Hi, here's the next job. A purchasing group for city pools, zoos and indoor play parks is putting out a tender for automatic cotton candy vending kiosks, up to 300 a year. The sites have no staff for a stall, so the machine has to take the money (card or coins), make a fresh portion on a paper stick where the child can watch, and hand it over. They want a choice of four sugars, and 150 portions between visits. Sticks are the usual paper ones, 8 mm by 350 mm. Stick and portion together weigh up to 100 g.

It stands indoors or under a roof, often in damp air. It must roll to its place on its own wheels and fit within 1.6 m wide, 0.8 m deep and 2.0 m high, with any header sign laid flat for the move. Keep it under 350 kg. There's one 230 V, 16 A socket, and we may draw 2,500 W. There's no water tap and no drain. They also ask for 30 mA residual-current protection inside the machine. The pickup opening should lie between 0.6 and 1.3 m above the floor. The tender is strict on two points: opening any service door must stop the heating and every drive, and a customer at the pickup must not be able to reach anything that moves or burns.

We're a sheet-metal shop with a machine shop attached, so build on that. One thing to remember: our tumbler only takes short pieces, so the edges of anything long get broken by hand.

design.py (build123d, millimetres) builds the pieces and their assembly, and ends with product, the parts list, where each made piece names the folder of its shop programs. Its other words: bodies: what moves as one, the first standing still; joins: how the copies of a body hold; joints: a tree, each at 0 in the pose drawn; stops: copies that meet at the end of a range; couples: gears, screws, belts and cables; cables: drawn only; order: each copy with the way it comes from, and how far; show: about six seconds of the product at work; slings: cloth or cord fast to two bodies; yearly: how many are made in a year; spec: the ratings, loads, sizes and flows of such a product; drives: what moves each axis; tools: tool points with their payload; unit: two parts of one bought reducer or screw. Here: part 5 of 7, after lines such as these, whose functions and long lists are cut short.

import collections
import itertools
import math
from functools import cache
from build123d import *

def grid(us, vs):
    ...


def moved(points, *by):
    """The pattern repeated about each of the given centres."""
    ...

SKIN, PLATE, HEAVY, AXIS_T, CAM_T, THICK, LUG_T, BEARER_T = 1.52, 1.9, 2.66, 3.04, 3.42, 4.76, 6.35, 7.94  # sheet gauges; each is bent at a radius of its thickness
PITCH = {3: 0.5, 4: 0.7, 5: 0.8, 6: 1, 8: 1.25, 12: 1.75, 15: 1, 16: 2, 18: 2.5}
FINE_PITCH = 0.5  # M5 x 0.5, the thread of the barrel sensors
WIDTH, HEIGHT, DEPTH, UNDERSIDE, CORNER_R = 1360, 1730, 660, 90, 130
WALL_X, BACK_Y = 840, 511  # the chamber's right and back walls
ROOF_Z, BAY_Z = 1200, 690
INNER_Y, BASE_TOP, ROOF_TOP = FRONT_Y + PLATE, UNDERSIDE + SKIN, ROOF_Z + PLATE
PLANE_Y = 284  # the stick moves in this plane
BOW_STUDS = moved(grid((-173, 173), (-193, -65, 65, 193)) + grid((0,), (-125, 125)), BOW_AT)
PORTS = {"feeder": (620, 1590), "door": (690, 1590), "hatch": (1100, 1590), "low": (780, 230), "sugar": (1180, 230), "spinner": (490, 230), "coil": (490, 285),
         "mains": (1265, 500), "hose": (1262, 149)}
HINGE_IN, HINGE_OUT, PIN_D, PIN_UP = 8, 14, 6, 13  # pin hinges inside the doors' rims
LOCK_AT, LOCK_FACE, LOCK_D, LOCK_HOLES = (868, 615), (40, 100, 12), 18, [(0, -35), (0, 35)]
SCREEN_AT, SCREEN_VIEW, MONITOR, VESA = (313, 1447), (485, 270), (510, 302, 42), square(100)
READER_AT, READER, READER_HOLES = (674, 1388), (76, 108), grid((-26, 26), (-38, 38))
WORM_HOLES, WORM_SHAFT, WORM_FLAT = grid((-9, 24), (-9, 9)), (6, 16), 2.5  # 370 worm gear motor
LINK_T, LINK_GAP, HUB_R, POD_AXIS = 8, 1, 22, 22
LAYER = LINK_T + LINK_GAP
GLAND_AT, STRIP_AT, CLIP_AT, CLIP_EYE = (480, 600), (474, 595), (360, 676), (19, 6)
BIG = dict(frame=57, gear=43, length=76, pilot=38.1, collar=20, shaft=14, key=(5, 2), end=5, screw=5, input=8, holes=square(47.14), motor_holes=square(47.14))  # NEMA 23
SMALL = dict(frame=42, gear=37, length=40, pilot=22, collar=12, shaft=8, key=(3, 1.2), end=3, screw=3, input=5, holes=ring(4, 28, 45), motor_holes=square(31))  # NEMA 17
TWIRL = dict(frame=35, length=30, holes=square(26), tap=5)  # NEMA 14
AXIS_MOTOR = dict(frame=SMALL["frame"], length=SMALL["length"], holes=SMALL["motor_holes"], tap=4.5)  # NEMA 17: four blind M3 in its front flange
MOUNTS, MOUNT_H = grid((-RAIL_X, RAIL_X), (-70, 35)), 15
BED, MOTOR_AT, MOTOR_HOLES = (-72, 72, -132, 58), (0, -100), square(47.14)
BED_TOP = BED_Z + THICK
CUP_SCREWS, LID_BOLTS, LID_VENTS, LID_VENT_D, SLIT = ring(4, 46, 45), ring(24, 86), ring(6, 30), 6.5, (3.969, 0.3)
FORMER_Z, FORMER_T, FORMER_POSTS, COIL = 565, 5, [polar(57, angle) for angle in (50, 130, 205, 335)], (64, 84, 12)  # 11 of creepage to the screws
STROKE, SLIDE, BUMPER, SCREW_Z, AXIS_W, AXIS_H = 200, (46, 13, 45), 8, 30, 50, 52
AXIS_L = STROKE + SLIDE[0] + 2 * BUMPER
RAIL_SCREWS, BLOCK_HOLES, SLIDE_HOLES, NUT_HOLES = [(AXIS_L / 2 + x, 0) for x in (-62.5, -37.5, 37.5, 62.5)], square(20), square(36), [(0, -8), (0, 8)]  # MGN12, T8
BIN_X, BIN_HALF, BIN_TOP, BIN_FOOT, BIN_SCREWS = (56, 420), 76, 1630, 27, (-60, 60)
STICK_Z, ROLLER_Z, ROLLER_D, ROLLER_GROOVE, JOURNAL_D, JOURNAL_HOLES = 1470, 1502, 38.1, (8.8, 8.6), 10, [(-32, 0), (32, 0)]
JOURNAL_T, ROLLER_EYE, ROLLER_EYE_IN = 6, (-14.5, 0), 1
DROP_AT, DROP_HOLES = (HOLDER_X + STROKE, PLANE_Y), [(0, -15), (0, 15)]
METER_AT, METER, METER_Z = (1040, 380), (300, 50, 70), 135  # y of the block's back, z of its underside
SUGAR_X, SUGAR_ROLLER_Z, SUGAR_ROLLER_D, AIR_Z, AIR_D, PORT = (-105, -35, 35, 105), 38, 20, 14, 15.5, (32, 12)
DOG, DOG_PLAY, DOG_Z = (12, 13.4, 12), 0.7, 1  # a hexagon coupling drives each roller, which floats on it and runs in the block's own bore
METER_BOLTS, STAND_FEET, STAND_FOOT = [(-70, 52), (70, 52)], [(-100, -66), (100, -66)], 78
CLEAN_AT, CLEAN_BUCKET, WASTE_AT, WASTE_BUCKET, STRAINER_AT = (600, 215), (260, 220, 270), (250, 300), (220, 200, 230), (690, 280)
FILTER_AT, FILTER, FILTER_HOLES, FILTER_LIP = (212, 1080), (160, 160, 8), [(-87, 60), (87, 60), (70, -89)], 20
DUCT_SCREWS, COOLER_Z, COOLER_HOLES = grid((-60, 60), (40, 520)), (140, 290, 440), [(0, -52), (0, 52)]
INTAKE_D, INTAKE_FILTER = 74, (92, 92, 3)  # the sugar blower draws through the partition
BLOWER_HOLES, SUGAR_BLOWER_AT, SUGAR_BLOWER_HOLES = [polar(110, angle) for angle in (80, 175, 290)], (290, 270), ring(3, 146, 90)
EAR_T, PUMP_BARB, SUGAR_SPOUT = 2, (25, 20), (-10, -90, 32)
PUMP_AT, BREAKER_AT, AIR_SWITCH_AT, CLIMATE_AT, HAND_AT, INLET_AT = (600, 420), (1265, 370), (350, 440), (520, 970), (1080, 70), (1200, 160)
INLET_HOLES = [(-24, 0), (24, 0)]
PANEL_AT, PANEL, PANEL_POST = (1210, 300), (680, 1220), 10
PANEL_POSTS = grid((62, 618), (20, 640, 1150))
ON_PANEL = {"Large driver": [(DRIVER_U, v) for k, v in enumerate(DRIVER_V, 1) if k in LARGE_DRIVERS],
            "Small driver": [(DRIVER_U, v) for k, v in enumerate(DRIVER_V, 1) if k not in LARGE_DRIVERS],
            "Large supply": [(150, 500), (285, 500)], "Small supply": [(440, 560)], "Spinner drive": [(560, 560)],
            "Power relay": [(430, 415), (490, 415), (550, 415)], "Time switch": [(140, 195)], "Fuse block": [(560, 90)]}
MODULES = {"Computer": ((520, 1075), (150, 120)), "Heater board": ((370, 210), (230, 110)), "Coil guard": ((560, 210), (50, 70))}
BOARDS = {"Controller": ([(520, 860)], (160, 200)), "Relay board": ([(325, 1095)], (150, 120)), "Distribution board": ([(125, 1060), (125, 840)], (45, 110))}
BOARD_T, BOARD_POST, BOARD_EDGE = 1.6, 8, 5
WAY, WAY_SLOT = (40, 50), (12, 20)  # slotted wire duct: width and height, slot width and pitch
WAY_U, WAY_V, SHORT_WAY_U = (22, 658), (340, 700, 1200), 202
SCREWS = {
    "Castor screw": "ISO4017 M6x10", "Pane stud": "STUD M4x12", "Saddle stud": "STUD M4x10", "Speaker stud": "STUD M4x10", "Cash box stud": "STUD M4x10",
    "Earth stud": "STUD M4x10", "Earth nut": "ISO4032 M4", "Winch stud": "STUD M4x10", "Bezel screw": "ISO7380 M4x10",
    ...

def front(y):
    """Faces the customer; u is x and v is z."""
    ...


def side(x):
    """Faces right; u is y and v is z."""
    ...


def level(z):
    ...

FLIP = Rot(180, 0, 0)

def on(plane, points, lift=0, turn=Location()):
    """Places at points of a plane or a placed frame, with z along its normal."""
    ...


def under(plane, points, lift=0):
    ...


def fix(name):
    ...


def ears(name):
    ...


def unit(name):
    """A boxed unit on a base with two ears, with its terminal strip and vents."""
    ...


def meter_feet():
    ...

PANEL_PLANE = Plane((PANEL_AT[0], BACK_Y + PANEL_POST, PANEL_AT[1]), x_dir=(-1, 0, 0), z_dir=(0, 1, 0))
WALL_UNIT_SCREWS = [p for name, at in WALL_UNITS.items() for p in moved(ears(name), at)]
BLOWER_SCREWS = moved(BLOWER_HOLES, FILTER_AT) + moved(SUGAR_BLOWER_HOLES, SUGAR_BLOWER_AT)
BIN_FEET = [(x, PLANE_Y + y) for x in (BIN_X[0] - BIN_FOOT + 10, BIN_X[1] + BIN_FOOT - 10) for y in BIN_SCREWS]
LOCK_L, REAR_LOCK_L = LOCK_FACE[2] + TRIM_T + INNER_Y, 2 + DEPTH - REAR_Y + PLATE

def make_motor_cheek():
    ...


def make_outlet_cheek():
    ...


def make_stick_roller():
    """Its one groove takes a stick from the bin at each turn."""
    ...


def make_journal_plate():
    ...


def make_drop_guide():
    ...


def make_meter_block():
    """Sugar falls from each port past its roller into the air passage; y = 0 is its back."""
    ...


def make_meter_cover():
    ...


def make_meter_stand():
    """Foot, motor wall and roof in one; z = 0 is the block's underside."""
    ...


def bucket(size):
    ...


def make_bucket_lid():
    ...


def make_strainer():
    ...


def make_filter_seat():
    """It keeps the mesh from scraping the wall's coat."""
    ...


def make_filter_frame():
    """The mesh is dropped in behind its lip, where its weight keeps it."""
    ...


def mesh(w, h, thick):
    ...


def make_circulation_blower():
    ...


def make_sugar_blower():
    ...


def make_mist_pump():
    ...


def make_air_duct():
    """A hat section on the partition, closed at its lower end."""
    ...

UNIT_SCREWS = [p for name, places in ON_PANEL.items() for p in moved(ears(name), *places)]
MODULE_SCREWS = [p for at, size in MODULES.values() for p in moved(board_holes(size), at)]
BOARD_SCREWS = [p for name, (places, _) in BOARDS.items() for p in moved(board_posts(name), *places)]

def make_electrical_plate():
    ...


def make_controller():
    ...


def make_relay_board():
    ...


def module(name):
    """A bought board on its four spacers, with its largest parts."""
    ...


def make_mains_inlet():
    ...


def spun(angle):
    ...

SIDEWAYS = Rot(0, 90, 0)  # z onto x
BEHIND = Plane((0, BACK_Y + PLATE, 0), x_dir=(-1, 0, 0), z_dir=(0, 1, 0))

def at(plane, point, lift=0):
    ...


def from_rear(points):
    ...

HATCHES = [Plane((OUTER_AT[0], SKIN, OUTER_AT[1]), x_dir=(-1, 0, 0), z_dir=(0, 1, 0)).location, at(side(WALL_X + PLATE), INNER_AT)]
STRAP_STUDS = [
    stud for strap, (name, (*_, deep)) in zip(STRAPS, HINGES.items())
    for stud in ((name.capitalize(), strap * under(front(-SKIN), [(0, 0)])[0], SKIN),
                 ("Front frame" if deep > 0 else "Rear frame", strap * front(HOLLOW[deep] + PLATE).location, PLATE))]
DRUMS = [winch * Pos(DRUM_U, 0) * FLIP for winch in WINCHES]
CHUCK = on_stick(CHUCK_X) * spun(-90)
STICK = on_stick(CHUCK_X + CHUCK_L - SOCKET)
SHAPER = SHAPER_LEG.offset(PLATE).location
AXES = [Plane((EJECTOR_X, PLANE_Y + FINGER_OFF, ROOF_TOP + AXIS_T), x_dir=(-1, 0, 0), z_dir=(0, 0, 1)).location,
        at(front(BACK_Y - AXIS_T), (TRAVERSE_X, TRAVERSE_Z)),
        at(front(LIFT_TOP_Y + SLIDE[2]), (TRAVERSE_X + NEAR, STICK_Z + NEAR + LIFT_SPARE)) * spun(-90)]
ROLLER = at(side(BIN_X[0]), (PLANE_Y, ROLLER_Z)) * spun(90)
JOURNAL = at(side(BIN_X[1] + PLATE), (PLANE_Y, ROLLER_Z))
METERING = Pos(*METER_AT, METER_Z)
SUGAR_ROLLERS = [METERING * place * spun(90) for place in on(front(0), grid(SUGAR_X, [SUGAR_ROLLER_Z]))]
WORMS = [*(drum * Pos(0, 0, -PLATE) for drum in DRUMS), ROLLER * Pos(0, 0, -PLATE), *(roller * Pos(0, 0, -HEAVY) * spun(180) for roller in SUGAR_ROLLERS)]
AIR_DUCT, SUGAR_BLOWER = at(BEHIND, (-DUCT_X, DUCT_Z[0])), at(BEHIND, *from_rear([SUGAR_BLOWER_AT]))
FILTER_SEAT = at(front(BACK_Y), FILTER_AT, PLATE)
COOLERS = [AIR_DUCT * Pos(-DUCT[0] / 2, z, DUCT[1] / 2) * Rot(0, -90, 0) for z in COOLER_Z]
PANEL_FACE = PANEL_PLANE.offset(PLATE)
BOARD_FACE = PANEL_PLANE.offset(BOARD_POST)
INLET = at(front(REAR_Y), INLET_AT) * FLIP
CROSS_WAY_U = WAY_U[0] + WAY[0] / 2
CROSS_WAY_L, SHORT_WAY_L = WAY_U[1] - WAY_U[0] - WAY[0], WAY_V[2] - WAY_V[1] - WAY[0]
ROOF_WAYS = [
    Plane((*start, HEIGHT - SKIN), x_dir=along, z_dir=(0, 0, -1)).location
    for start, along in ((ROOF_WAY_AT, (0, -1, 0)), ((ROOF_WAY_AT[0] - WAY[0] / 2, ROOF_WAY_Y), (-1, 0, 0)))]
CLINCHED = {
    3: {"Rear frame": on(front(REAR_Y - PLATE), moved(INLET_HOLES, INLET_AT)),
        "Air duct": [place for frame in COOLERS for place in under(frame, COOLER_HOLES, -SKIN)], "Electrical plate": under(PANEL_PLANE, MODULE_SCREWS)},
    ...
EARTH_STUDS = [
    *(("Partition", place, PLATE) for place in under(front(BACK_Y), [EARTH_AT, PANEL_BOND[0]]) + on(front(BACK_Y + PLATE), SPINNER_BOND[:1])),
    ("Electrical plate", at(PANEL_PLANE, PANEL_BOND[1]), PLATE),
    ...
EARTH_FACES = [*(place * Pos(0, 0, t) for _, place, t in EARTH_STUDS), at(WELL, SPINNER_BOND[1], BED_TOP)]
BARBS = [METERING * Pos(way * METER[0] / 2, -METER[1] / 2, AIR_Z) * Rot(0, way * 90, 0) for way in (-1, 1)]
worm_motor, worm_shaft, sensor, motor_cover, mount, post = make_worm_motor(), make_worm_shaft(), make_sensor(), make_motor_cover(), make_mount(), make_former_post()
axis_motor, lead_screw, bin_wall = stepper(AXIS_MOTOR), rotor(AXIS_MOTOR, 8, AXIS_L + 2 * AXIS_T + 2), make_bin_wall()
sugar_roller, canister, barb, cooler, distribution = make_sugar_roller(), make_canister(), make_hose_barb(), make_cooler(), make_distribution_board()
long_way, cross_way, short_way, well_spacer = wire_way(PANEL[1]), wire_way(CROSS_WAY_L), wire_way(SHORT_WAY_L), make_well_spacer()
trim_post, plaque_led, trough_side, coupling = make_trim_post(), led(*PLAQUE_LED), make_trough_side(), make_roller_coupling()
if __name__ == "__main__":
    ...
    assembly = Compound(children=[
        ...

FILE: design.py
        Pos(BIN_X[0], PLANE_Y, 0) * make_motor_cheek(),  # Motor cheek-1
        Pos(BIN_X[1], PLANE_Y, 0) * make_outlet_cheek(),  # Outlet cheek-1
        *[Pos(sum(BIN_X) / 2, PLANE_Y, 0) * spun(angle) * bin_wall for angle in (0, 180)],  # Bin wall
        *[Pos(sum(BIN_X) / 2, PLANE_Y, 0) * spun(angle) * trough_side for angle in (0, 180)],  # Trough side
        *[place * fix("Bin screw, thread lock") for place in on(level(ROOF_TOP + PLATE), BIN_FEET)],  # Bin screw, thread lock
        WORMS[2] * worm_motor,  # Stick roller motor-1
        WORMS[2] * spun(180) * worm_shaft,  # Stick roller motor shaft-1
        ROLLER * Pos(0, 0, 3) * spun(180) * make_stick_roller(),  # Stick roller-1
        ROLLER * spun(180) * Pos(WORM_FLAT + 10, 0, 9) * SIDEWAYS * fix("Roller set screw"),  # Roller set screw-1
        JOURNAL * make_journal_plate(),  # Journal plate-1
        *[place * fix("Journal screw") for place in on(JOURNAL, JOURNAL_HOLES, JOURNAL_T)],  # Journal screw
        *[place * fix("Journal nut") for place in under(JOURNAL, JOURNAL_HOLES, -PLATE)],  # Journal nut
        at(level(ROOF_TOP), DROP_AT) * make_drop_guide(),  # Drop guide-1
        *[place * fix("Drop guide screw") for place in on(level(ROOF_TOP + 12), moved(DROP_HOLES, DROP_AT))],  # Drop guide screw

        METERING * make_meter_stand(),  # Meter stand-1
        *[place * fix("Meter stand screw") for place in on(level(BASE_TOP + HEAVY), meter_feet())],  # Meter stand screw
        METERING * make_meter_block(),  # Meter block-1
        METERING * front(-METER[1]).location * make_meter_cover(),  # Meter cover-1
        *[METERING * place * fix("Meter bolt") for place in on(front(-METER[1] - THICK), METER_BOLTS)],  # Meter bolt
        *[place * worm_motor for place in WORMS[3:]],  # Sugar motor
        *[place * spun(180) * worm_shaft for place in WORMS[3:]],  # Sugar motor shaft
        *[place * fix("Sugar motor screw") for motor in WORMS[3:] for place in on(motor, WORM_HOLES, HEAVY)],  # Sugar motor screw
        *[place * sugar_roller for place in SUGAR_ROLLERS],  # Sugar roller
        *[place * Pos(0, 0, DOG_Z) * coupling for place in SUGAR_ROLLERS],  # Roller coupling
        *[place * Pos(WORM_FLAT + 3, 0, DOG_Z + DOG[2] / 2) * SIDEWAYS * fix("Sugar set screw") for place in SUGAR_ROLLERS],  # Sugar set screw
        *[place * barb for place in BARBS],  # Hose barb
        *[place * canister for place in on(METERING, grid(SUGAR_X, [-METER[1] / 2]), METER[2])],  # Sugar canister
        at(level(BASE_TOP), CLEAN_AT) * bucket(CLEAN_BUCKET),  # Clean water bucket-1
        at(level(BASE_TOP + 2), STRAINER_AT) * make_strainer(),  # Suction strainer-1
        at(level(BASE_TOP), WASTE_AT) * bucket(WASTE_BUCKET),  # Waste bucket-1
        Pos(0, 0, BASE_TOP + WASTE_BUCKET[2]) * make_bucket_lid(),  # Waste bucket lid-1
        at(front(BACK_Y), PUMP_AT) * make_mist_pump(),  # Mist pump-1
        at(front(BACK_Y), BREAKER_AT) * unit("Breaker box"),  # Breaker box-1
        at(front(BACK_Y), CLIMATE_AT) * unit("Climate sensor"),  # Climate sensor-1
        at(BEHIND, *from_rear([AIR_SWITCH_AT])) * unit("Air switch"),  # Air switch-1
        at(level(ROOF_Z), HAND_AT) * FLIP * unit("Hand sensor"),  # Hand sensor-1
        at(side(WALL_X), STRIP_AT) * Rot(0, 180, 0) * unit("Terminal strip"),  # Terminal strip-1
        *[place * fix("Strip screw") for place in under(side(WALL_X - EAR_T), moved(ears("Terminal strip"), STRIP_AT))],  # Strip screw
        *[place * fix("Unit screw") for place in on(front(BACK_Y - EAR_T), WALL_UNIT_SCREWS) + on(BEHIND, from_rear(moved(ears("Air switch"), AIR_SWITCH_AT)), EAR_T) + under(level(ROOF_Z - EAR_T), moved(ears("Hand sensor"), HAND_AT))],  # Unit screw
        at(front(BACK_Y), FILTER_AT) * make_filter_seat(),  # Filter seat-1
        FILTER_SEAT * make_filter_frame(),  # Filter frame-1
        FILTER_SEAT * mesh(*FILTER),  # Filter-1
        *[place * fix("Filter screw") for place in on(FILTER_SEAT, FILTER_HOLES, FILTER[2] + 4)],  # Filter screw
        at(BEHIND, *from_rear([FILTER_AT])) * make_circulation_blower(),  # Circulation blower-1
        SUGAR_BLOWER * make_sugar_blower(),  # Sugar blower-1
        at(front(BACK_Y), SUGAR_BLOWER_AT) * mesh(*INTAKE_FILTER),  # Intake filter-1
        *[place * fix("Blower screw, thread lock") for place in on(BEHIND, from_rear(BLOWER_SCREWS), EAR_T)],  # Blower screw, thread lock
        AIR_DUCT * make_air_duct(),  # Air duct-1
        *[place * fix("Duct screw") for place in on(AIR_DUCT, DUCT_SCREWS, SKIN)],  # Duct screw
        *[place * cooler for place in COOLERS],  # Cooler
        *[place * fix("Cooler screw") for frame in COOLERS for place in on(frame, COOLER_HOLES, 3)],  # Cooler screw

        PANEL_PLANE.location * make_electrical_plate(),  # Electrical plate-1
        *[place * fix("Panel post") for place in on(PANEL_PLANE, PANEL_POSTS, -PANEL_POST)],  # Panel post
        *[place * fix("Panel screw") for place in on(PANEL_FACE, PANEL_POSTS)],  # Panel screw
        *[place * long_way for place in on(PANEL_FACE, grid(WAY_U, [0]), turn=spun(90))],  # Long wire duct
        *[place * cross_way for place in on(PANEL_FACE, grid([CROSS_WAY_U], WAY_V)) + ROOF_WAYS[1:]],  # Cross wire duct
        *[place * short_way for place in (at(PANEL_FACE, (SHORT_WAY_U, WAY_V[1] + WAY[0] / 2)) * spun(90), ROOF_WAYS[0])],  # Short wire duct
        *[place * unit("Large driver") for place in on(PANEL_FACE, ON_PANEL["Large driver"])],  # Large driver
        *[place * unit("Small driver") for place in on(PANEL_FACE, ON_PANEL["Small driver"])],  # Small driver
        *[place * unit("Large supply") for place in on(PANEL_FACE, ON_PANEL["Large supply"])],  # Large supply
        *[place * unit("Small supply") for place in on(PANEL_FACE, ON_PANEL["Small supply"])],  # Small supply
        *[place * unit("Spinner drive") for place in on(PANEL_FACE, ON_PANEL["Spinner drive"])],  # Spinner drive
        *[place * unit("Power relay") for place in on(PANEL_FACE, ON_PANEL["Power relay"])],  # Power relay
        *[place * unit("Time switch") for place in on(PANEL_FACE, ON_PANEL["Time switch"])],  # Time switch
        *[place * unit("Fuse block") for place in on(PANEL_FACE, ON_PANEL["Fuse block"])],  # Fuse block
        *[place * fix("Panel unit screw") for place in on(PANEL_FACE, UNIT_SCREWS, EAR_T)],  # Panel unit screw
        at(PANEL_FACE, MODULES["Computer"][0]) * module("Computer"),  # Computer-1
        at(PANEL_FACE, MODULES["Heater board"][0]) * module("Heater board"),  # Heater board-1
        at(PANEL_FACE, MODULES["Coil guard"][0]) * module("Coil guard"),  # Coil guard-1
        *[place * fix("Module screw") for place in on(PANEL_FACE, MODULE_SCREWS, 6 + BOARD_T)],  # Module screw
        *[place * fix("Board post") for place in on(PANEL_PLANE, BOARD_SCREWS)],  # Board post
        at(BOARD_FACE, BOARDS["Controller"][0][0]) * make_controller(),  # Controller-1
        at(BOARD_FACE, BOARDS["Relay board"][0][0]) * make_relay_board(),  # Relay board-1
        *[place * distribution for place in on(BOARD_FACE, BOARDS["Distribution board"][0])],  # Distribution board
        *[place * fix("Board screw") for place in on(BOARD_FACE, BOARD_SCREWS, BOARD_T)],  # Board screw
        INLET * make_mains_inlet(),  # Mains inlet-1
        *[place * fix("Inlet screw") for place in on(INLET, INLET_HOLES, 3)],  # Inlet screw
    ])


# ---------------------------------------------------------------- product
LIGHT_BLUE, PINK, MINT, LIME = "#96d8ee paint", "#ee7480 paint", "#93c2ae paint", "#b5d334"
STEEL, STAINLESS, ALUMINIUM, ACETAL = "steel DC01", "stainless steel 304", "aluminium 6061-T6", "acetal (POM)"
TILE_COLOURS = {
    "Mint": "#84ccbc", "Orange": "#f07c48", "Magenta": "#d6106c", "Yellow": "#e6dc6a", "White": "#eee2d4", "Violet": "#b83c88", "Green": "#78b41e",
    "Pink": "#ee7caa", "Blue": "#30a0c8"}


def n(name, *numbers):
    """Copies of one piece, by number or by range."""
    return [f"{name}-{k}" for number in numbers for k in (number if isinstance(number, range) else [number])]


def every(name, count):
    return n(name, range(1, count + 1))


def nth(name, k, size):
    """The k-th set of so many copies."""
    return n(name, range((k - 1) * size + 1, k * size + 1))


def one(*names):
    return [f"{name}-1" for name in names]


def made(material, finish, *names, folder=None, **more):
    return {name: {"folder": folder or name.lower().replace(" ", "_"), "material": material, "finish": finish, **more} for name in names}


def bought(name, finish, material, grams, *threads, **more):
    return {
        "bought": name, "finish": finish, "material": material, "grams": grams, **({"threads": [t for group in threads for t in group]} if threads else {}),
        **more}


def thread(d, points, z0, z1, male=False, pitch=None):
    return [{"male": male, "d": d, "pitch": pitch or PITCH[d], "from": [u, v, z0], "to": [u, v, z1]} for u, v in points]


CENTRE = [(0, 0)]

NEMA_17_TAPS = thread(3, AXIS_MOTOR["holes"], 0, -AXIS_MOTOR["tap"])


def geared_stepper(joint, size, gearbox, motor, grams):
    """A NEMA 23 is screwed through its flange to the gearhead; a NEMA 17 has the threads itself."""
    end, screw = LAYER + LINK_T - 0.5, size["screw"]
    in_gearhead, in_motor = ([thread(screw, size["motor_holes"], -size["gear"], 9 - size["gear"])], []) if size is BIG else ([], [NEMA_17_TAPS])
    return {
        f"{joint} gearhead": bought(gearbox, "steel", "steel", grams[0], thread(screw, size["holes"], 0, -14), *in_gearhead),
        f"{joint} output": bought(gearbox, "steel", "steel", grams[1], thread(size["end"], CENTRE, end, end - 14)),
        f"{joint} pinion": bought(gearbox, "steel", "steel", grams[2]),
        f"{joint} motor": bought(motor, "black paint", "steel", grams[3], *in_motor), f"{joint} rotor": bought(motor, "steel", "steel", grams[4])}


def worm_unit(name, rpm):
    sold = f"370 worm gear motor 24 V 10 W {rpm} rpm with suppression capacitors"
    return {name: bought(sold, "zinc", "zinc", 155, thread(3, WORM_HOLES, 0, -7)), f"{name} shaft": bought(sold, "steel", "steel", 10)}


A2, IN_THE_SUGAR = {"material": STAINLESS, "finish": "stainless steel"}, (
    "Lid bolt", "Cup screw", "Well screw", "Nozzle nut", "Shaper screw", "Spring screw", "Filter screw", "Sugar set screw")
READER_UNIT, LEAD_UNIT = "contactless card reader 12 V 5 W", "NEMA 17 stepper 0.4 N m 1.7 A with lead screw T8x8"
BOLT_UNIT, WASTE_UNIT = "solenoid bolt 24 V 8 W, spring locked, with a monitoring contact", "bucket 9 l with lid"
PIECES = {
    **made(STEEL, LIGHT_BLUE, "Left shell", "Right shell", "Base plate", "Front frame", "Rear frame", "Partition", "Bulkhead", "Divider", "Deck", "Chamber roof", "Bay floor", "Bay roof",
           "Spinner rail", "Funnel ring", "Blower door", "Panel door", "Arm box", "Air duct", "Sign stand", "Meter stand", "Deck ledge", "Pane sill",
           "Side pane frame", "Gland plate"),
    **made("mild steel S235", LIGHT_BLUE, "Bearer", "Base tube", "Frame lug", "Door lug"),
    **made(STEEL, PINK, "Front door", "Tongue", "Screen saddle", "Upright rib", "Cross rib"), **made(STEEL, PINK, "Pink corner strip", folder="corner_strip"),
    **made(STEEL, MINT, "Service door"), **made(STEEL, MINT, "Mint corner strip", folder="corner_strip"),
    **made("mild steel S235", "zinc steel", "Lock cam"),
    **made(STEEL, "zinc steel", "Stick pusher", "Cash box", "Outer winch bracket", "Inner winch bracket", "Axis bed", "Ejector finger", "Turner bracket"),
    **made(STEEL, "#e8e4e8 paint", "Electrical plate"),
    **made(STAINLESS, "stainless steel", "Hinge pin", "Spinner bed", "Spindle", "Bearing spacer", "Sugar pipe", "Shaper blade", "Belt guard", "Motor cheek", "Outlet cheek", "Bin wall", "Trough side", "Filter seat"),
    **made(STAINLESS, LIGHT_BLUE, "Well flange", "Well collar", "Well spacer"), **made(STAINLESS, "#3a3a3e paint", "Well liner", "Gutter", "Inner ring", "Gutter lip"),
    **made("stainless steel 430", "stainless steel", "Head cup", "Head lid"), **made("stainless spring steel 301", "stainless steel", "Chuck spring", flexible=True),
    **made("phenolic laminate", "#6b4a2a plastic", "Coil former"),
    **made(ALUMINIUM, "#1f4f7a anodised", "Shoulder plate", "Upper link", "Forearm", "Wrist plate", "Chuck"),
    **made(ALUMINIUM, LIME + " anodised", "Shoulder cap", "Elbow cap"), **made(ACETAL, LIME + " plastic", "Cable nipple"),
    **made(ALUMINIUM, "aluminium", "Wrist washer", "Nose block", "Spindle housing", "Spindle pulley", "Motor pulley", "Pipe cap", "Rope drum", "Slide", "Stick roller", "Meter block", "Meter cover", "Stick holder"),
    **made("ABS", LIME + " plastic", "Motor cover", "Pod"),
    **made(ACETAL, "white plastic", "Rope sheave", "Shaper roller", "Journal plate", "Drop guide", "Sugar roller", "Filter frame", "Glazing bead"),
    **made("PC", "#4a5238 clear", "Hatch pane"), **made("PC", "#2c4a40 clear", "Side pane"), **made("acrylic", "#c0407c plastic", "Side trim"),
    **made("acrylic", "#8cb8a4 plastic", "Bezel"), **made("acrylic", "#ee8c9c plastic", "Window frame", "Cart wall", "Notice box", "Awning cheek", "Stem"),
    **made("acrylic", "#f0e6e0 plastic", "Awning rail", "Gable verge", "Notice panel", "Cart face"),
    **made("PVC", "#ecc012 plastic", "Gable face"), **made("acrylic", "#f0d030 plastic", "Throat", "Flower ring", "Throat lip"), **made("acrylic", "#d8609c plastic", "Flower"),
    **made("PVC", "#84d0e8 plastic", "Sign board"), **made("PVC", "white plastic", "Pane guide", "Trim post"),
    **made("acrylic", "#ee5878 plastic", "Cloud plaque", "Long plaque", "Short plaque", "Tablet ornament", "Badge ornament", "Topper"),
    **{f"{name} tile": {"folder": "awning_tile", "material": "acrylic", "finish": f"{colour} plastic"} for name, colour in TILE_COLOURS.items()},
    **made("FR4", "red plastic", "Controller", "Distribution board"), **made("FR4", "green plastic", "Relay board"),
    **{name: {"bought": size, **(A2 if name in IN_THE_SUGAR else {})} for name, size in SCREWS.items()},
    "Castor": bought("swivel castor 63 mm 120 kg", "zinc steel", "steel", 420), "Castor wheel": bought("swivel castor 63 mm 120 kg", "dark grey plastic", "PA6", 100),
    "Levelling foot": bought("levelling foot M12", "zinc steel", "steel", 190, thread(12, CENTRE, UNDERSIDE + 20, 26, True)),
    "Grommet": bought("grommet for a 32 mm hole", "black rubber", "rubber EPDM", 3),
    "Door buffer": {"bought": "FOOT 10x3"}, "Earth washer": bought("toothed lock washer DIN 6798 A4.3", "zinc steel", "steel", 0.2),
    "Hinge clip": {"bought": "DIN6799 4"}, "Door seal": bought("sponge edge seal 7 x 14, corners bonded", "black rubber", "foam", 130),
    **{f"{name} check strap": bought(f"polyester webbing strap 16 x {long} with keyhole eyelets", "black fabric", "fabric", 6, flexible=True)
       for name, long in (("Front", 325), ("Rear", 315))},
    "Flower lamp": bought("self-adhesive LED strip 12 V 6 W", "white plastic", "PET", 25), "Notice lamp": bought("self-adhesive LED strip 12 V 2 W", "white plastic", "PET", 6),
    "Plaque lamp": bought("LED module 12 V 1 W", "white plastic", "ABS", 8),
    "Pane bolt": bought(BOLT_UNIT, "zinc steel", "steel", 110), "Pane bolt plunger": bought(BOLT_UNIT, "steel", "steel", 11),
    "Cable clip": bought("cable clip for a 3 mm lead", "black plastic", "PA6", 1),
    "Touchscreen": bought("21.5 inch open-frame touch monitor 12 V 25 W", "black plastic", "steel", 4200, thread(4, VESA, -MONITOR[2], 8 - MONITOR[2])),
    "Speaker": bought("speaker 8 ohm 5 W", "black plastic", "steel", 70),
    "Card reader back": bought(READER_UNIT, "black plastic", "ABS", 120, thread(4, READER_HOLES, 0, 8)), "Card reader": bought(READER_UNIT, "#f0e050 plastic", "ABS", 200), "Card reader screen": bought(READER_UNIT, "black plastic", "glass", 12),
    "Window glass": bought("tempered glass pane 672 x 564 x 5", "clear", "glass", 4790),
    "Service lock": bought("flush cam lock", "chrome", "zinc", 210, thread(4, LOCK_HOLES, -LOCK_FACE[2], 9.5 - LOCK_FACE[2])),
    "Service lock plug": bought("flush cam lock", "chrome", "zinc", 35, thread(4, CENTRE, -LOCK_L - CAM_T, 10 - LOCK_L - CAM_T)),
    "Rear lock": bought("cam lock M16", "chrome", "zinc", 25, thread(16, CENTRE, 1 - REAR_LOCK_L, -2, True)),
    "Rear lock plug": bought("cam lock M16", "chrome", "zinc", 14, thread(4, CENTRE, -REAR_LOCK_L - CAM_T, 10 - REAR_LOCK_L - CAM_T)),
    "Coin acceptor": bought("coin acceptor 24 V 1 W", "chrome", "zinc", 380), "Coin bolt": bought("coach bolt M4 x 25", "chrome", "steel", 3.5, thread(4, CENTRE, -11, -25, True)),
    "Cam washer": bought("large washer ISO 7093 M4", "zinc steel", "steel", 0.8),
    "Pane magnet": {"bought": "MAGNET 6x4"}, "Door magnet": bought("self-adhesive magnet for a reed safety switch", "white plastic", "ABS", 6), "Home magnet": {"bought": "MAGNET 4x2"}, "Stop pin": bought("hardened dowel pin ISO 8734 4 m6 x 16", "steel", "steel", 1.6),
    "Pane limit switch": bought("self-adhesive reed limit switch", "white plastic", "ABS", 4), "Door switch": bought("self-adhesive reed safety switch 24 V 0.5 A", "white plastic", "ABS", 4),
    "Terminal strip": bought("double-deck terminal strip, 24 ways, 5 A", "#3c8c50 plastic", "PA6 V0", 40),
    "Shoulder screw": bought("shoulder screw 5 x 12 M4", "steel", "steel", 4, thread(4, CENTRE, 0, -8, True)),
    **worm_unit("Winch motor", 65), **worm_unit("Stick roller motor", 30), **worm_unit("Sugar motor", 30),
    "Cable gland": {"bought": "GLAND M16", "finish": "black plastic"}, "Gland nut": bought("gland lock nut M16 x 1.5", "black plastic", "PA6", 2, thread(16, CENTRE, 0, 5, pitch=1.5)),
    "Sensor gland": {"bought": "GLAND M12", "finish": "black plastic"}, "Sensor gland nut": bought("gland lock nut M12 x 1.5", "black plastic", "PA6", 1, thread(12, CENTRE, 0, 5, pitch=1.5)),
    **geared_stepper("Shoulder", BIG, "planetary gearbox 57 mm 10:1 20 N m", "NEMA 23 stepper 1.9 N m 2.8 A", (520, 170, 13, 800, 250)),
    **geared_stepper("Elbow", SMALL, "planetary gearbox 42 mm 10:1 6 N m", "NEMA 17 stepper 0.45 N m 1.7 A", (160, 50, 10, 220, 60)),
    **geared_stepper("Wrist", SMALL, "planetary gearbox 42 mm 5:1 6 N m", "NEMA 17 stepper 0.45 N m 1.7 A", (160, 50, 10, 220, 60)),
    "Home sensor": bought("Hall home switch M5 x 0.5, 24 V", "steel", "brass", 4, thread(5, CENTRE, 0, -16, True, FINE_PITCH)),
    "Sensor nut": bought("sensor lock nut M5 x 0.5", "steel", "brass", 0.5, thread(5, CENTRE, 0, -2.5, pitch=FINE_PITCH)),
    "Photocell": bought("photocell M5 x 0.5, 24 V", "steel", "brass", 4, thread(5, CENTRE, 0, -16, True, FINE_PITCH)),
    "Twirl motor": bought("NEMA 14 stepper 0.15 N m 0.8 A", "black paint", "steel", 115, thread(3, TWIRL["holes"], 0, -TWIRL["tap"])), "Twirl rotor": bought("NEMA 14 stepper 0.15 N m 0.8 A", "steel", "steel", 35),
    "Nose bearing outer ring": {"bought": "BEARING 6801"}, "Nose bearing inner ring": {"bought": "BEARING 6801"},
    "Paper stick": bought("paper stick 8 x 350", "white paper", "card", 6, prop=True),
    "Mist nozzle": bought("mist nozzle M8", "stainless steel", "stainless steel 304", 25, thread(8, CENTRE, 0, -9, True)),
    "Nozzle seal": bought("flat seal 8 x 13 x 1.5", "black rubber", "rubber EPDM", 0.15),
    "Water hose clip": bought("ear clip for a 7 mm hose", "stainless steel", STAINLESS, 0.9), "Air hose clip": bought("ear clip for a 14 mm hose", "stainless steel", STAINLESS, 1.4),
    "Drain funnel": bought("stainless funnel 64 mm", "stainless steel", "stainless steel 304", 35),
    "Rubber mount": bought("anti-vibration mount 20 x 15 M6", "black rubber", "steel", 20, thread(6, CENTRE, 0, -12, True), thread(6, CENTRE, MOUNT_H, MOUNT_H + 14, True)),
    "Spindle bearing outer ring": {"bought": "BEARING 6002"}, "Spindle bearing inner ring": {"bought": "BEARING 6002"},
    "Bearing spring": bought("bearing preload wave washer 26 x 31 x 0.3", "steel", "spring steel", 0.5, flexible=True),
    "Pipe seal": bought("flanged PTFE bush 8 x 10 x 6", "white plastic", "PTFE", 0.6),
    "Lock nut": bought("bearing lock nut KM2 M15 x 1", "steel", "steel", 10, thread(15, CENTRE, 0, -5)),
    "Belt": bought("elastic endless flat belt 8 x 1.2 x 305", "black rubber", "rubber NBR", 4),  # stretched 6 % on its fixed centres
    "Spinner motor": bought("brushless motor 57 mm 24 V 120 W 3000 rpm with Hall encoder", "black paint", "steel", 720, thread(4, MOTOR_HOLES, 0, -9)),
    "Spinner rotor": bought("brushless motor 57 mm 24 V 120 W 3000 rpm with Hall encoder", "steel", "steel", 260),
    "Former post": bought("hexagon spacer M4 x 45", "brass", "brass", 14, thread(4, CENTRE, 0, -4.5, True), thread(4, CENTRE, FORMER_Z - BED_TOP, FORMER_Z - BED_TOP - 8)),
    "Induction coil": bought("potted induction coil 2000 W with infrared head sensor, thermocouple and thermal fuse", "copper", "copper", 180),
    "Chamber lamp": bought("LED downlight 12 V 7 W", "white plastic", "aluminium", 110),
    "Linear rail": bought("profile rail MGN12 x 250 with block", "steel", "steel", 160), "Rail block": bought("profile rail MGN12 x 250 with block", "steel", "steel", 54, thread(3, BLOCK_HOLES, SLIDE[1], SLIDE[1] - 4)),
    "Axis motor": bought(LEAD_UNIT, "black paint", "steel", 220, NEMA_17_TAPS), "Lead screw": bought(LEAD_UNIT, "steel", "steel", 150, thread(8, CENTRE, 4, AXIS_L, True, 2)),
    "Lead nut": bought("flange nut T8x8", "brass", "brass", 14, thread(8, CENTRE, 3.5, -10, pitch=2)),
    "Screw bush": bought("flanged sintered bronze bush 8 x 10 x 6", "bronze", "bronze", 2), "Bumper": {"bought": "FOOT 8x8"},
    "Turner motor": bought("NEMA 17 stepper 0.4 N m 1.7 A", "black paint", "steel", 220, NEMA_17_TAPS), "Turner rotor": bought("NEMA 17 stepper 0.4 N m 1.7 A", "steel", "steel", 60),
    "Ball plunger": bought("ball plunger M6, light spring 2 N", "steel", "stainless steel 304", 2, thread(6, CENTRE, 6, -8, True)),
    "Hose barb": bought("hose barb 10 mm M18", "white plastic", "PP", 6, thread(18, CENTRE, 0, -11, True)),
    "Roller coupling": bought("hexagon shaft coupling 12 mm for a 6 mm shaft", "stainless steel", STAINLESS, 9, [
        {"male": False, "d": 3, "pitch": PITCH[3], "from": [DOG[0] / 2, 0, DOG[2] / 2], "to": [WORM_FLAT, 0, DOG[2] / 2]}]),
    "Sugar canister": bought("capped sugar canister 2.2 l", "#e6eaea clear", "PP", 170),
    "Clean water bucket": bought("bucket 15 l", "white plastic", "HDPE", 580), "Waste bucket": bought(WASTE_UNIT, "white plastic", "HDPE", 430),
    "Waste bucket lid": bought(WASTE_UNIT, "white plastic", "HDPE", 80),
    "Suction strainer": bought("weighted suction strainer for a 7 mm hose", "stainless steel", "stainless steel 304", 40),
    "Mist pump": bought("diaphragm pump 24 V 15 W", "black plastic", "PA6", 320), "Breaker box": bought("residual-current breaker 230 V 16 A 30 mA in its box", "white plastic", "ABS V0", 650),
    "Climate sensor": bought("temperature and humidity sensor 5 V", "white plastic", "ABS", 15), "Air switch": bought("air pressure switch", "black plastic", "PA6", 45), "Hand sensor": bought("infrared safety sensor 24 V", "black plastic", "ABS", 20),
    "Filter": bought("washable stainless mesh filter 160 x 160", "stainless steel", "stainless steel 304", 160),
    "Intake filter": bought("fan filter 92 x 92 in a frame of magnet strip", "black plastic", "ferrite magnet", 15),
    "Circulation blower": bought("brushless centrifugal blower 24 V 85 W", "aluminium", "aluminium", 2300), "Sugar blower": bought("blower 24 V 40 W", "black plastic", "PA6", 520),
    "Cooler": bought("Peltier cooler 24 V 50 W with hot and cold sinks, fan and thermostat", "aluminium", "aluminium", 380),
    **{name: bought("self-adhesive slotted wire duct 40 x 50", "#6f8496 plastic", "PVC", round(0.33 * length)) for name, length in (("Long wire duct", PANEL[1]), ("Cross wire duct", CROSS_WAY_L), ("Short wire duct", SHORT_WAY_L))},
    "Large driver": bought("stepper driver DM556 24 V 5.6 A", "black plastic", "aluminium", 280), "Small driver": bought("stepper driver DM420 24 V 2.2 A", "black plastic", "aluminium", 100),
    "Large supply": bought("switching supply 230 V to 24 V 15 A", "zinc steel", "aluminium", 900), "Small supply": bought("switching supply 230 V to 12 V 8.5 A", "zinc steel", "aluminium", 550),
    "Spinner drive": bought("brushless drive 24 V 8 A", "black plastic", "aluminium", 150), "Power relay": bought("two-pole power relay 230 V 30 A with auxiliary contact, coil 24 V", "black plastic", "PBT-GF30 V0", 90),
    "Time switch": bought("time switch 230 V 25 A", "white plastic", "ABS V0", 330), "Fuse block": bought("blade fuse block 12 V with three fuses of 5 A", "black plastic", "PA6 V0", 60),
    "Computer": bought("Android computer board 12 V 10 W", "black plastic", "FR4", 140), "Heater board": bought("induction heater board 230 V 2000 W", "#c8a040 plastic", "FR4", 650),
    "Coil guard": bought("thermocouple cut-out board 12 V, 108 to 153 C", "black plastic", "FR4", 40), "Mains inlet": bought("mains inlet IEC C20 230 V 16 A", "black plastic", "PA6-GF30 V0", 25),
}

UP, DOWN, LEFT, RIGHT, AHEAD, BACK = [0, 0, 1], [0, 0, -1], [-1, 0, 0], [1, 0, 0], [0, -1, 0], [0, 1, 0]
TILE_COPIES = one(*(f"{name} tile" for name in TILE_COLOURS))


def spot(place, x=0, y=0, z=0):
    return [round(v, 3) for v in (place * Pos(x, y, z)).position]


def way(place, x=0, y=0, z=0):
    return [round(v, 6) for v in (place * Pos(x, y, z)).position - place.position]


def times(direction, length):
    return [v * length for v in direction]


def put(copies, direction=None, travel=30):
    return {"put": copies, **({"from": direction, "travel": travel} if direction else {})}


def each(copies, direction, travel=30):
    return [put([copy], direction, travel) for copy in copies]


def via(copies, *moves):
    return {"put": copies, "path": [list(move) for move in moves]}


def group(name, *steps):
    return {"group": name, "steps": list(steps)}


def copies_of(*steps):
    """Every copy that these steps put."""
    return [copy for step in steps for copy in (copies_of(*step["steps"]) if "group" in step else step["put"]) if not copy.startswith("@")]


# what is pressed into each sheet before it is coated: copy, sheet and the side that it comes from
INSERTS = [
    *((f"Clinch nut M{d}-{k}", sheet, way(place, z=1)) for d, sheets in CLINCHED.items()
      for k, (sheet, place) in enumerate(((sheet, place) for sheet, places in sheets.items() for place in places), 1)),
    *((f"Earth stud-{k}", sheet, way(place, z=-1)) for k, (sheet, place, _) in enumerate(EARTH_STUDS, 1)),
    *((f"Strap stud-{k}", sheet, way(place, z=-1)) for k, (sheet, place, _) in enumerate(STRAP_STUDS, 1))]


def fitted(sheet):
    """The sheet, and its nuts and studs from each side."""
    sides = collections.defaultdict(list)
    for copy, owner, direction in INSERTS:
        if owner == sheet:
            sides[tuple(direction)].append(copy)
    return [put(one(sheet)), *(put(copies, list(direction), 12) for direction, copies in sides.items())]


def earthed(*sheets, then={}):
    return [
        via(n(piece, k), way(place, z=12), *then.get(k, ())) for k, (sheet, place, _) in enumerate(EARTH_STUDS, 1) if sheet in sheets
        for piece in ("Earth washer", "Earth nut")]


def strap_nuts(*sheets):
    return [put(n("Strap nut", k), way(place, z=1), 12) for k, (sheet, place, _) in enumerate(STRAP_STUDS, 1) if sheet in sheets]


def gear_steps(joint, gearhead_screws, motor_screws):
    return [
        put(one(f"{joint} gearhead", f"{joint} output", f"{joint} pinion"), BACK), put(gearhead_screws, AHEAD),
        put(one(f"{joint} motor", f"{joint} rotor"), BACK), put(motor_screws, BACK, 80)]


def winch_steps(k, name):
    away = way(HATCHES[k - 1], z=1)
    toward = times(away, -1)
    return group(name, put(one(f"{name.capitalize()} bracket")), put(n("Winch motor", k) + n("Winch motor shaft", k), away),
                 put(nth("Worm motor screw, thread lock", k, 4), toward), put(n("Rope drum", k), toward), put(n("Drum set screw", k), way(DRUMS[k - 1], x=1)),
                 put(n("Rope sheave", k), toward), put(n("Shoulder screw", k), toward), put(n("Axle nut", k), away))


def link_steps(k, name, link_copy, joint):
    """Motor and gearhead are screwed together first, while the flutes are open from the front."""
    return [
        group(f"{name} drive", put(one(f"{joint} gearhead", f"{joint} output", f"{joint} pinion")), put(one(f"{joint} motor", f"{joint} rotor"), BACK),
              put(nth("Joint motor screw", k, 4), AHEAD, 50)),
        group(name, put([link_copy]), put(n("Home magnet", k), BACK), put(n("Stop pin", k + 2), AHEAD), put(n("Home sensor", k + 1), BACK, 60),
              put(n("Sensor nut", k + 1), BACK), put([f"@{name} drive"], BACK), put(nth("Gearhead screw", k, 4), AHEAD),
              put(n("Motor cover", k), BACK, 100), put(nth("Cover screw", k, 2), BACK, 110))]


def axis_steps(k, name):
    """The motor's screws are set in from the side, and driven from inside the bed with the slide run to the far end of its rail."""
    along, back, above = way(AXES[k - 1], x=1), way(AXES[k - 1], x=-1), way(AXES[k - 1], z=1)
    screws = nth("Axis motor screw", k, 4)
    return [
        group(f"{name} slide", put(n("Slide", k)), put(n("Lead nut", k), back), put(nth("Lead nut screw", k, 2), back)),
        group(name, put(n("Axis bed", k)), put(n("Linear rail", k) + n("Rail block", k), above, 60), put(nth("Rail screw", k, 4), above),
              via(n("Bumper", 2 * k - 1), times(along, 5), times(above, 60)), via(n("Bumper", 2 * k), times(back, 5), times(above, 60)),
              put([f"@{name} slide"], above, 60), put(nth("Block screw", k, 4), above, 40), put(n("Screw bush", k), along), put(n("Photocell", k), along),
              put(n("Sensor nut", k + 4), along), put(n("Axis motor", k) + n("Lead screw", k), back, 280),
              *(via(pair, times(along, 6.2), way(AXES[k - 1], y=out)) for pair, out in ((screws[::2], -30), (screws[1::2], 30))))]


OUT, OUT_BACK = times(AHEAD, 700), times(BACK, 250)
UNHANG = times(UP, PIN_UP - 1)
FROM_CHAMBER = ([-150, 0, 260], OUT)
CABINET_STEPS = [
    group("left side", put(one("Left shell")), put(every("Pane stud", len(BOW_STUDS)), LEFT)),
    group("back wall", *fitted("Partition"), put(every("Panel post", len(PANEL_POSTS)), AHEAD)),
    *(group(sheet.lower(), *fitted(sheet)) for sheet in ("Deck", "Chamber roof", "Bay roof", "Rear frame", "Deck ledge", "Pane sill")),
    group("front frame", *fitted("Front frame"), put(["@deck ledge"], BACK)),
    group("right wall", *fitted("Bulkhead"), put(nth("Winch stud", 2, 2), LEFT)),
    group("left rail", put(n("Spinner rail", 1)), put(one("Funnel ring"), UP)), *fitted("Base plate"), put(every("Bearer", 2), DOWN),
    put(["@left side"], LEFT, 300), put(one("Right shell"), RIGHT, 300), put(["@back wall"], BACK, 200), put(["@right wall"], AHEAD, 500),
    put(one("Divider"), BACK, 200), put(n("Base tube", 1), AHEAD, 60), put(n("Base tube", 2), BACK, 80), put(["@left rail"], AHEAD, 500),
    put(n("Spinner rail", 2), AHEAD, 500), *each(["@deck", "@chamber roof", "Bay floor-1", "@bay roof"], AHEAD, 500), put(["@front frame"], AHEAD, 60),
    put(["@rear frame"], BACK, 60), put(n("Frame lug", range(1, 7)), AHEAD), put(n("Frame lug", range(7, 13)), BACK), put(every("Hinge pin", 12), UP),
    *(put(n("Castor", k) + n("Castor wheel", k), DOWN) for k in range(1, 5)), put(every("Castor screw", 16), DOWN, 12), put(every("Foot lock nut", 4), DOWN),
    put(every("Levelling foot", 4), DOWN, 45), put(every("Grommet", len(PORTS)), BACK, 10), put(n("Grommet", range(len(PORTS) + 1, len(PORTS) + 4)), RIGHT, 10),
    put(n("Grommet", len(PORTS) + 4), UP, 10),
    put(n("Door buffer", 1) + n("Door switch", 1, 3), AHEAD), put(n("Door buffer", 2) + n("Door switch", 2, 4), BACK),
    put(n("Ledge screw", 1, 2), UP), via(["@pane sill"], times(RIGHT, 60), times(UP, 30), OUT), put(n("Ledge screw", 3, 4), LEFT),
    *earthed("Partition", "Front frame", "Rear frame", then={3: (times(AHEAD, 20), times(DOWN, 150), OUT)}), via(every("Sensor gland", 2), times(UP, 40), OUT),
    via(every("Sensor gland nut", 2), times(DOWN, 60), OUT), via(n("Cable gland", 2), times(DOWN, 100), times(LEFT, 100), OUT), put(n("Gland nut", 2), UP),
    via(one("Side pane"), [15, 0, 0], [400, 0, 60], OUT), via(one("Side pane frame"), [15, 0, 0], [400, 0, 60], OUT),
    put(every("Pane nut", len(BOW_STUDS)), RIGHT, 10), put(one("Side trim"), LEFT),
    *(via([copy], times(DOWN, 100), OUT) for copy in ("Short wire duct-2", "Cross wire duct-4"))]
AIR_STEPS = [
    group("duct", *fitted("Air duct"), put(every("Cooler", 3), RIGHT, 60), put(every("Cooler screw", 6), RIGHT)), via(["@duct"], [0, 10, 0], [40, 0, 0], OUT_BACK),
    via(every("Duct screw", 4), times(BACK, 95), times(RIGHT, 20), OUT_BACK), via(one("Circulation blower"), [0, 10, 0], [30, 0, 0], OUT_BACK),
    via(one("Sugar blower"), [0, 10, 30], OUT_BACK), put(every("Blower screw, thread lock", 6), BACK), put(one("Air switch"), BACK, 200),
    put(n("Unit screw", 7, 8), BACK),
    *(via([copy], times(AHEAD, 20), times(DOWN, 20), OUT) for copy in one("Filter seat", "Filter frame")), put(every("Filter screw", 3), AHEAD),
    via(one("Filter"), times(UP, FILTER_LIP + 2), times(AHEAD, 20), times(DOWN, 30), OUT), put(one("Intake filter"), AHEAD, 600),
    put(one("Climate sensor"), AHEAD, 600), put(one("Mist pump"), AHEAD, 600),
    via(one("Breaker box"), [-60, -10, 0], OUT), put(n("Unit screw", range(1, 7)), AHEAD), via(one("Hand sensor"), times(DOWN, 40), OUT),
    put(n("Unit screw", 9, 10), DOWN)]
PANEL_UNITS = [copy for name, places in ON_PANEL.items() for copy in every(name, len(places))]
PANEL_STEPS = [
    group("electrics", *fitted("Electrical plate"), *earthed("Electrical plate"), put(every("Board post", len(BOARD_SCREWS)), AHEAD),
          put(every("Long wire duct", 2), BACK), put(every("Cross wire duct", 3), BACK, 60), put(one("Short wire duct"), BACK, 60), put(PANEL_UNITS, BACK, 80),
          put(every("Panel unit screw", len(UNIT_SCREWS)), BACK), put(one(*MODULES), BACK, 80), put(every("Module screw", len(MODULE_SCREWS)), BACK),
          put(one("Controller", "Relay board") + every("Distribution board", 2), BACK, 80), put(every("Board screw", len(BOARD_SCREWS)), BACK)),
    put(["@electrics"], BACK, 250), put(every("Panel screw", len(PANEL_POSTS)), BACK), put(one("Mains inlet"), BACK, 60), put(every("Inlet screw", 2), BACK)]
SPINNER_STEPS = [
    group("bearing unit", put(one("Spindle housing")), put(n("Spindle bearing outer ring", 1) + n("Spindle bearing inner ring", 1), UP),
          put(one("Bearing spacer"), DOWN, 70), put(one("Bearing spring"), DOWN),
          put(n("Spindle bearing outer ring", 2) + n("Spindle bearing inner ring", 2), DOWN)),
    group("sugar inlet", put(one("Pipe cap")), put(one("Sugar pipe"), DOWN, 200)),
    group("spinner", put(one("Spinner bed")), put(["@bearing unit"], DOWN), put(every("Housing screw", 4), UP),
          put(one("Spinner motor", "Spinner rotor"), DOWN), put(every("Spinner motor screw", 4), UP), put(one("Spindle pulley", "Motor pulley"), UP),
          {"put": one("Belt"), "in_place": "wound"}, put(n("Pulley set screw", 2), RIGHT, 15), put(one("Belt guard"), UP), put(every("Guard screw", 2), UP),
          put(n("Earth washer", len(EARTH_FACES)), UP), put(one("Earth screw"), UP), put(every("Former post", len(FORMER_POSTS)), UP), put(one("Coil former"), UP),
          put(every("Former screw", len(FORMER_POSTS)), UP), put(one("Induction coil"), UP), put(one("Spindle"), UP, 150),
          put(n("Pulley set screw", 1), RIGHT, 15), put(one("Lock nut"), DOWN), put(one("Head cup"), UP), put(every("Cup screw", 4), UP),
          put(one("Pipe seal"), UP), put(["@sugar inlet"], DOWN, 170), put(every("Pipe cap screw", 3), DOWN, 40),
          put(one("Head lid"), UP), put(every("Lid bolt", len(LID_BOLTS)), UP)),
    group("well", put(one("Gutter")), *each(one("Gutter lip", "Inner ring", "Well liner", "Well flange"), UP, 100), put(one("Well collar"), DOWN, 100),
          put(every("Well spacer", 4), DOWN, 100), put(one("Nozzle seal"), UP, 120), put(one("Mist nozzle"), UP, 120), put(one("Nozzle nut"), DOWN)),
    via(one("Drain funnel"), times(UP, 30), times(RIGHT, 40), times(UP, 150), OUT), via(every("Rubber mount", 4), times(UP, 200), OUT),
    via(n("Mount nut", range(1, 5)), times(DOWN, 100), OUT),
    via(["@spinner"], times(UP, 20), times(BACK, 37), times(UP, 240), OUT), via(n("Mount nut", range(5, 9)), times(UP, 200), OUT),
    via(["@well"], times(UP, 130), times(RIGHT, 40), OUT), put(every("Well screw", 4), UP, 40),
    group("shaper", put(one("Shaper blade")), put(one("Shaper roller"), way(SHAPER, z=1)), put(n("Shoulder screw", 3), way(SHAPER, z=1)),
          put(n("Axle nut", 3), way(SHAPER, z=-1))),
    via(["@shaper"], times(DOWN, 40), OUT), put(every("Shaper screw", 2), DOWN), via(one("Chamber lamp"), times(UP, 40), OUT), put(every("Lamp screw", 2), UP)]
SUGAR_STEPS = [
    group("metering", *fitted("Meter stand"), *(put(n("Sugar motor", k) + n("Sugar motor shaft", k), BACK, 80) for k in range(1, 5)),
          put(every("Sugar motor screw", 16), AHEAD), put(every("Roller coupling", 4), AHEAD), put(every("Sugar set screw", 4), UP),
          put(every("Sugar roller", 4), AHEAD),
          put(one("Meter block"), AHEAD, 60), put(n("Hose barb", 1), LEFT), put(n("Hose barb", 2), RIGHT), put(one("Meter cover"), AHEAD),
          put(every("Meter bolt", 2), AHEAD, 70)),
    via(["@metering"], times(UP, 60), OUT), via(every("Meter stand screw", 2), times(UP, 60), OUT), via(every("Sugar canister", 4), times(UP, 20), OUT),
    via(n("Water hose clip", 1), times(DOWN, 100), OUT), via(n("Water hose clip", 2, 3) + n("Air hose clip", 1), times(DOWN, 30), OUT),
    via(n("Air hose clip", 2), times(DOWN, 20), times(BACK, 25), times(RIGHT, 90), times(UP, 80), OUT_BACK),
    via(n("Air hose clip", 3), times(LEFT, 16), times(UP, 60), OUT), via(n("Air hose clip", 4), times(RIGHT, 16), times(UP, 60), OUT),
    via(one("Clean water bucket"), times(UP, 60), OUT), via(one("Suction strainer"), times(UP, 290), OUT), 
    via(one("Waste bucket", "Waste bucket lid"), times(UP, 60), OUT)]
UPPER_STEPS, FOREARM_STEPS = link_steps(1, "upper arm", "Upper link-1", "Elbow"), link_steps(2, "forearm", "Forearm-1", "Wrist")
ALONG_STICK = way(STICK, z=1)
WRIST_STEPS = [
    group("nose", put(one("Nose block")), put(one("Twirl motor", "Twirl rotor"), times(ALONG_STICK, -1)), put(every("Twirl motor screw", 4), ALONG_STICK)),
    group("wrist", put(one("Wrist plate")), put(n("Home magnet", 3), BACK), put(["@nose"], AHEAD), put(every("Nose screw", 2), BACK),
          put(one("Cable nipple"), BACK))]
ARM_STEPS = [
    group("arm box", *fitted("Arm box"), put(one("Gland plate"), RIGHT), put(every("Gland plate screw", 4), LEFT), put(one("Cable clip"), RIGHT),
          put(one("Clip screw"), LEFT), put(one("Clip nut"), RIGHT)),
    group("shoulder unit", put(one("Shoulder plate")), put(n("Stop pin", 1, 2), AHEAD), put(n("Home sensor", 1), BACK), put(n("Sensor nut", 1), BACK),
          *gear_steps("Shoulder", every("Shoulder gearhead screw", 4), every("Shoulder motor screw", 4)), put(["@arm box"], BACK, 160),
          put(every("Shoulder plate screw", 3), AHEAD), put(one("Cable gland"), LEFT), put(one("Gland nut"), RIGHT, 10)),
    via(one("Terminal strip"), times(LEFT, 150), times(UP, 50), OUT), via(every("Strip screw", 2), times(LEFT, 150), times(UP, 50), OUT),
    via(["@shoulder unit"], [0, 0, 5], *FROM_CHAMBER), via(every("Box screw", 4), times(LEFT, 150), times(UP, 120), OUT), *UPPER_STEPS,
    via(["@upper arm"], times(AHEAD, 12), *FROM_CHAMBER), *(via([copy], times(AHEAD, 30), *FROM_CHAMBER) for copy in one("Shoulder cap", "Shoulder cap screw")),
    *FOREARM_STEPS, via(["@forearm"], times(AHEAD, 12), *FROM_CHAMBER),
    *(via([copy], times(AHEAD, 30), *FROM_CHAMBER) for copy in one("Elbow cap", "Hub screw")), *WRIST_STEPS,
    via(["@wrist"], times(AHEAD, 30), times(UP, 200), OUT), *(via([copy], times(AHEAD, 60), times(UP, 200), OUT) for copy in ("Wrist washer-1", "Hub screw-2")),
    via(one("Pod"), times(ALONG_STICK, 11.6), times(AHEAD, 60), times(UP, 200), OUT), via(every("Pod screw", 2), times(AHEAD, 60), times(UP, 200), OUT),
    # The bearing is pressed on while the chuck stands on its mouth. Both slide in by hand, and the compound sets with the chuck on the motor's shaft, in line.
    group("chuck", put(one("Chuck")), put(one("Nose bearing outer ring", "Nose bearing inner ring"), times(ALONG_STICK, -1)),
          put(one("Chuck spring"), way(CHUCK, x=1)), put(one("Spring screw"), way(CHUCK, x=1))),
    via(["@chuck"], times(ALONG_STICK, 40), times(UP, 150), OUT), via(one("Chuck set screw"), way(CHUCK, x=-20), times(AHEAD, 40), times(UP, 150), OUT),
    put(one("Paper stick"), ALONG_STICK, 60)]
EJECTOR_STEPS, TRAVERSE_STEPS, LIFT_STEPS = (axis_steps(k, name) for k, name in enumerate(("ejector", "traverse", "lift"), 1))
FEEDER_STEPS = [
    via(one("Drop guide"), times(UP, 40), OUT), put(every("Drop guide screw", 2), UP), via(n("Photocell", 4), times(RIGHT, 30), times(UP, 40), OUT),
    via(n("Sensor nut", 8), times(RIGHT, 30), times(UP, 40), OUT), via(n("Photocell", 6), times(UP, 40), OUT),
    via(n("Sensor nut", 10), times(UP, 40), OUT), via(n("Sensor nut", 11), times(DOWN, 40), OUT), *EJECTOR_STEPS, via(["@ejector"], times(UP, 40), OUT),
    via(nth("Axis screw, thread lock", 1, 4), times(UP, 70), OUT), via(one("Ejector finger"), times(UP, 10), times(RIGHT, 20), OUT),
    via(nth("Slide screw, thread lock", 1, 4), times(UP, 20), times(RIGHT, 100), OUT),
    group("bin", put(one("Motor cheek")), put(every("Bin wall", 2), RIGHT), put(every("Trough side", 2), RIGHT), put(one("Outlet cheek"), RIGHT),
          put(one("Stick roller motor", "Stick roller motor shaft"), LEFT), put(nth("Worm motor screw, thread lock", 3, 4), RIGHT, 10),
          put(one("Stick roller"), RIGHT, 380), put(one("Roller set screw"), way(ROLLER, x=-1)), put(one("Journal plate"), RIGHT),
          put(every("Journal screw", 2), RIGHT), put(every("Journal nut", 2), LEFT), put(n("Photocell", 5), RIGHT), put(n("Sensor nut", 9), RIGHT)),
    via(["@bin"], times(LEFT, 9), times(UP, 38), times(AHEAD, 130), times(RIGHT, 79), OUT),
    via(every("Bin screw, thread lock", 4), times(UP, 70), times(AHEAD, 150), times(RIGHT, 60), OUT), *TRAVERSE_STEPS, put(["@traverse"], AHEAD, 10),
    put(nth("Axis screw, thread lock", 2, 4), AHEAD), *LIFT_STEPS, via(["@lift"], times(AHEAD, 20), times(UP, 30), OUT),
    put(nth("Slide screw, thread lock", 2, 4), AHEAD),
    group("holder", put(one("Stick holder")), put(n("Home magnet", 4), BACK), put(one("Ball plunger"), DOWN)),
    group("turner", put(one("Turner bracket")), put(one("Turner motor", "Turner rotor"), BACK), put(every("Turner motor screw, thread lock", 4), AHEAD),
          put(n("Home sensor", 4), BACK), put(n("Sensor nut", 4), BACK), put(["@holder"], AHEAD), put(one("Holder set screw"), DOWN)),
    via(["@turner"], times(AHEAD, 5), times(RIGHT, 40), OUT), put(nth("Slide screw, thread lock", 3, 4), AHEAD), put(one("Stick pusher"), AHEAD),
    put(every("Pusher screw", 2), AHEAD)]
INNER_STEPS = [
    via(n("Pane guide", 5, 6), times(RIGHT, 60), times(DOWN, 20)), put(nth("Inner guide screw", 1, 4), RIGHT, 40),
    via(n("Pane limit switch", 3), times(AHEAD, 10), [100, 0, -30], OUT),
    group("inner pane", put(n("Hatch pane", 2)), put(n("Pane magnet", 2), RIGHT)), via(["@inner pane"], times(UP, 456), times(RIGHT, 80), times(UP, 30), OUT),
    via(n("Pane guide", 7, 8), times(UP, 60), times(RIGHT, 100), OUT), via(nth("Inner guide screw", 2, 4), times(RIGHT, 60), times(UP, 20), OUT),
    via(n("Pane limit switch", 4), times(AHEAD, 10), times(RIGHT, 100), OUT), winch_steps(2, "inner winch"),
    via(["@inner winch"], times(RIGHT, 90), times(DOWN, 20), OUT), put(nth("Winch nut", 2, 2), RIGHT)]

FRONT_DOOR = group(
    "front door", *fitted("Front door"), *earthed("Front door"), *strap_nuts("Front door"), put(every("Pink corner strip", 2), LEFT), put(nth("Door lug", 1, 3), RIGHT),
    put(every("Upright rib", 2), BACK, 50), put(every("Cross rib", 3), BACK, 50), put(n("Door magnet", 3), LEFT, 10),
    put(n("Tongue", 1), BACK), put(every("Saddle stud", 4) + every("Speaker stud", 2), AHEAD), put(one("Bezel"), AHEAD), put(every("Bezel screw", 4), BACK),
    put(one("Touchscreen"), BACK, 60), put(one("Screen saddle"), BACK, 60), put(every("Saddle nut", 4), BACK),
    put(every("Monitor screw, thread lock", 4), BACK), put(one("Speaker"), BACK), put(every("Speaker nut", 2), BACK),
    put(one("Card reader back", "Card reader", "Card reader screen"), AHEAD), put(every("Reader screw", 4), BACK), put(one("Window frame"), AHEAD),
    put(one("Window glass"), BACK, 50), put(every("Glazing bead", 2), BACK, 50), put(every("Bead screw", 6), BACK), put(one("Awning rail"), AHEAD),
    put(every("Awning screw", 3), BACK), put(every("Awning cheek", 2), AHEAD, 60), *each(TILE_COPIES, AHEAD, 60), put(one("Cart wall"), AHEAD),
    put(every("Cart screw", 4), BACK), put(one("Cart face"), AHEAD), put(one("Door seal"), BACK))
OUTER_WINCH, OUTER_PANE = winch_steps(1, "outer winch"), group("outer pane", put(n("Hatch pane", 1)), put(n("Pane magnet", 1), BACK))
NOTICE_GROUP = group("notice", put(one("Notice box")), put(one("Notice panel"), BACK, 50), put(nth("Trim post", 1, 4), BACK, 50))
FLOWER_GROUP = group("flower", put(one("Flower")), put(nth("Trim post", 2, 4), BACK, 50), put(one("Flower ring"), AHEAD, 50), put(one("Throat lip"), AHEAD))
SERVICE_DOOR = group(
    "service door", *fitted("Service door"), *earthed("Service door"), *strap_nuts("Service door"), put(every("Mint corner strip", 2), RIGHT), put(nth("Door lug", 2, 3), LEFT),
    put(every("Cash box stud", 2) + nth("Winch stud", 1, 2) + every("Bolt stud", 2), AHEAD), put(one("Gable face"), AHEAD), put(n("Pane guide", 1, 2), BACK, 50),
    put(nth("Outer guide screw", 1, 4), BACK, 50), put(one("Gable verge"), AHEAD), put(one("Throat"), AHEAD, 50),
    put(one("Notice lamp", "Flower lamp"), AHEAD), put(["@notice"], AHEAD), put(every("Notice screw", 4), BACK), put(["@flower"], AHEAD),
    put(every("Flower screw", 4), BACK), put(one("Stem"), AHEAD, 50), put(every("Stem screw", 2), BACK), put(one("Service lock", "Service lock plug"), AHEAD, 70),
    put(every("Lock screw", 2), BACK), put(n("Lock cam", 1), BACK), put(n("Cam washer", 1), BACK), put(n("Cam screw", 1), BACK),
    put(n("Door magnet", 1), RIGHT, 10), put(one("Coin acceptor"), AHEAD, 130), put(every("Coin bolt", 4), AHEAD), put(every("Coin nut", 4), BACK),
    put(one("Cash box"), BACK), put(every("Cash box nut", 2), BACK), put(n("Pane limit switch", 1), RIGHT, 10),
    via(["@outer pane"], times(UP, 430), times(BACK, 50)),
    via(n("Pane guide", 3, 4), times(UP, 20), times(BACK, 50)), put(nth("Outer guide screw", 2, 4), BACK, 50), put(n("Pane limit switch", 2), RIGHT, 10),
    put(["@outer winch"], BACK, 50), put(nth("Winch nut", 1, 2), BACK), put(one("Pane bolt", "Pane bolt plunger"), BACK, 50), put(every("Bolt nut", 2), BACK))
BLOWER_DOOR = group("blower door", *fitted("Blower door"), *earthed("Blower door"), *strap_nuts("Blower door"), put(nth("Door lug", 3, 3), RIGHT), put(n("Tongue", 2), AHEAD),
                    put(n("Door magnet", 4), LEFT, 10))
PANEL_DOOR = group("panel door", *fitted("Panel door"), *earthed("Panel door"), *strap_nuts("Panel door"), put(nth("Door lug", 4, 3), LEFT),
                   put(one("Rear lock", "Rear lock plug"), BACK, 40), put(one("Rear lock nut"), AHEAD, 40), put(n("Lock cam", 2), AHEAD),
                   put(n("Cam washer", 2), AHEAD), put(n("Cam screw", 2), AHEAD), put(n("Door magnet", 2), RIGHT, 10))
STRAP_COPIES = every("Front check strap", 2) + every("Rear check strap", 2)
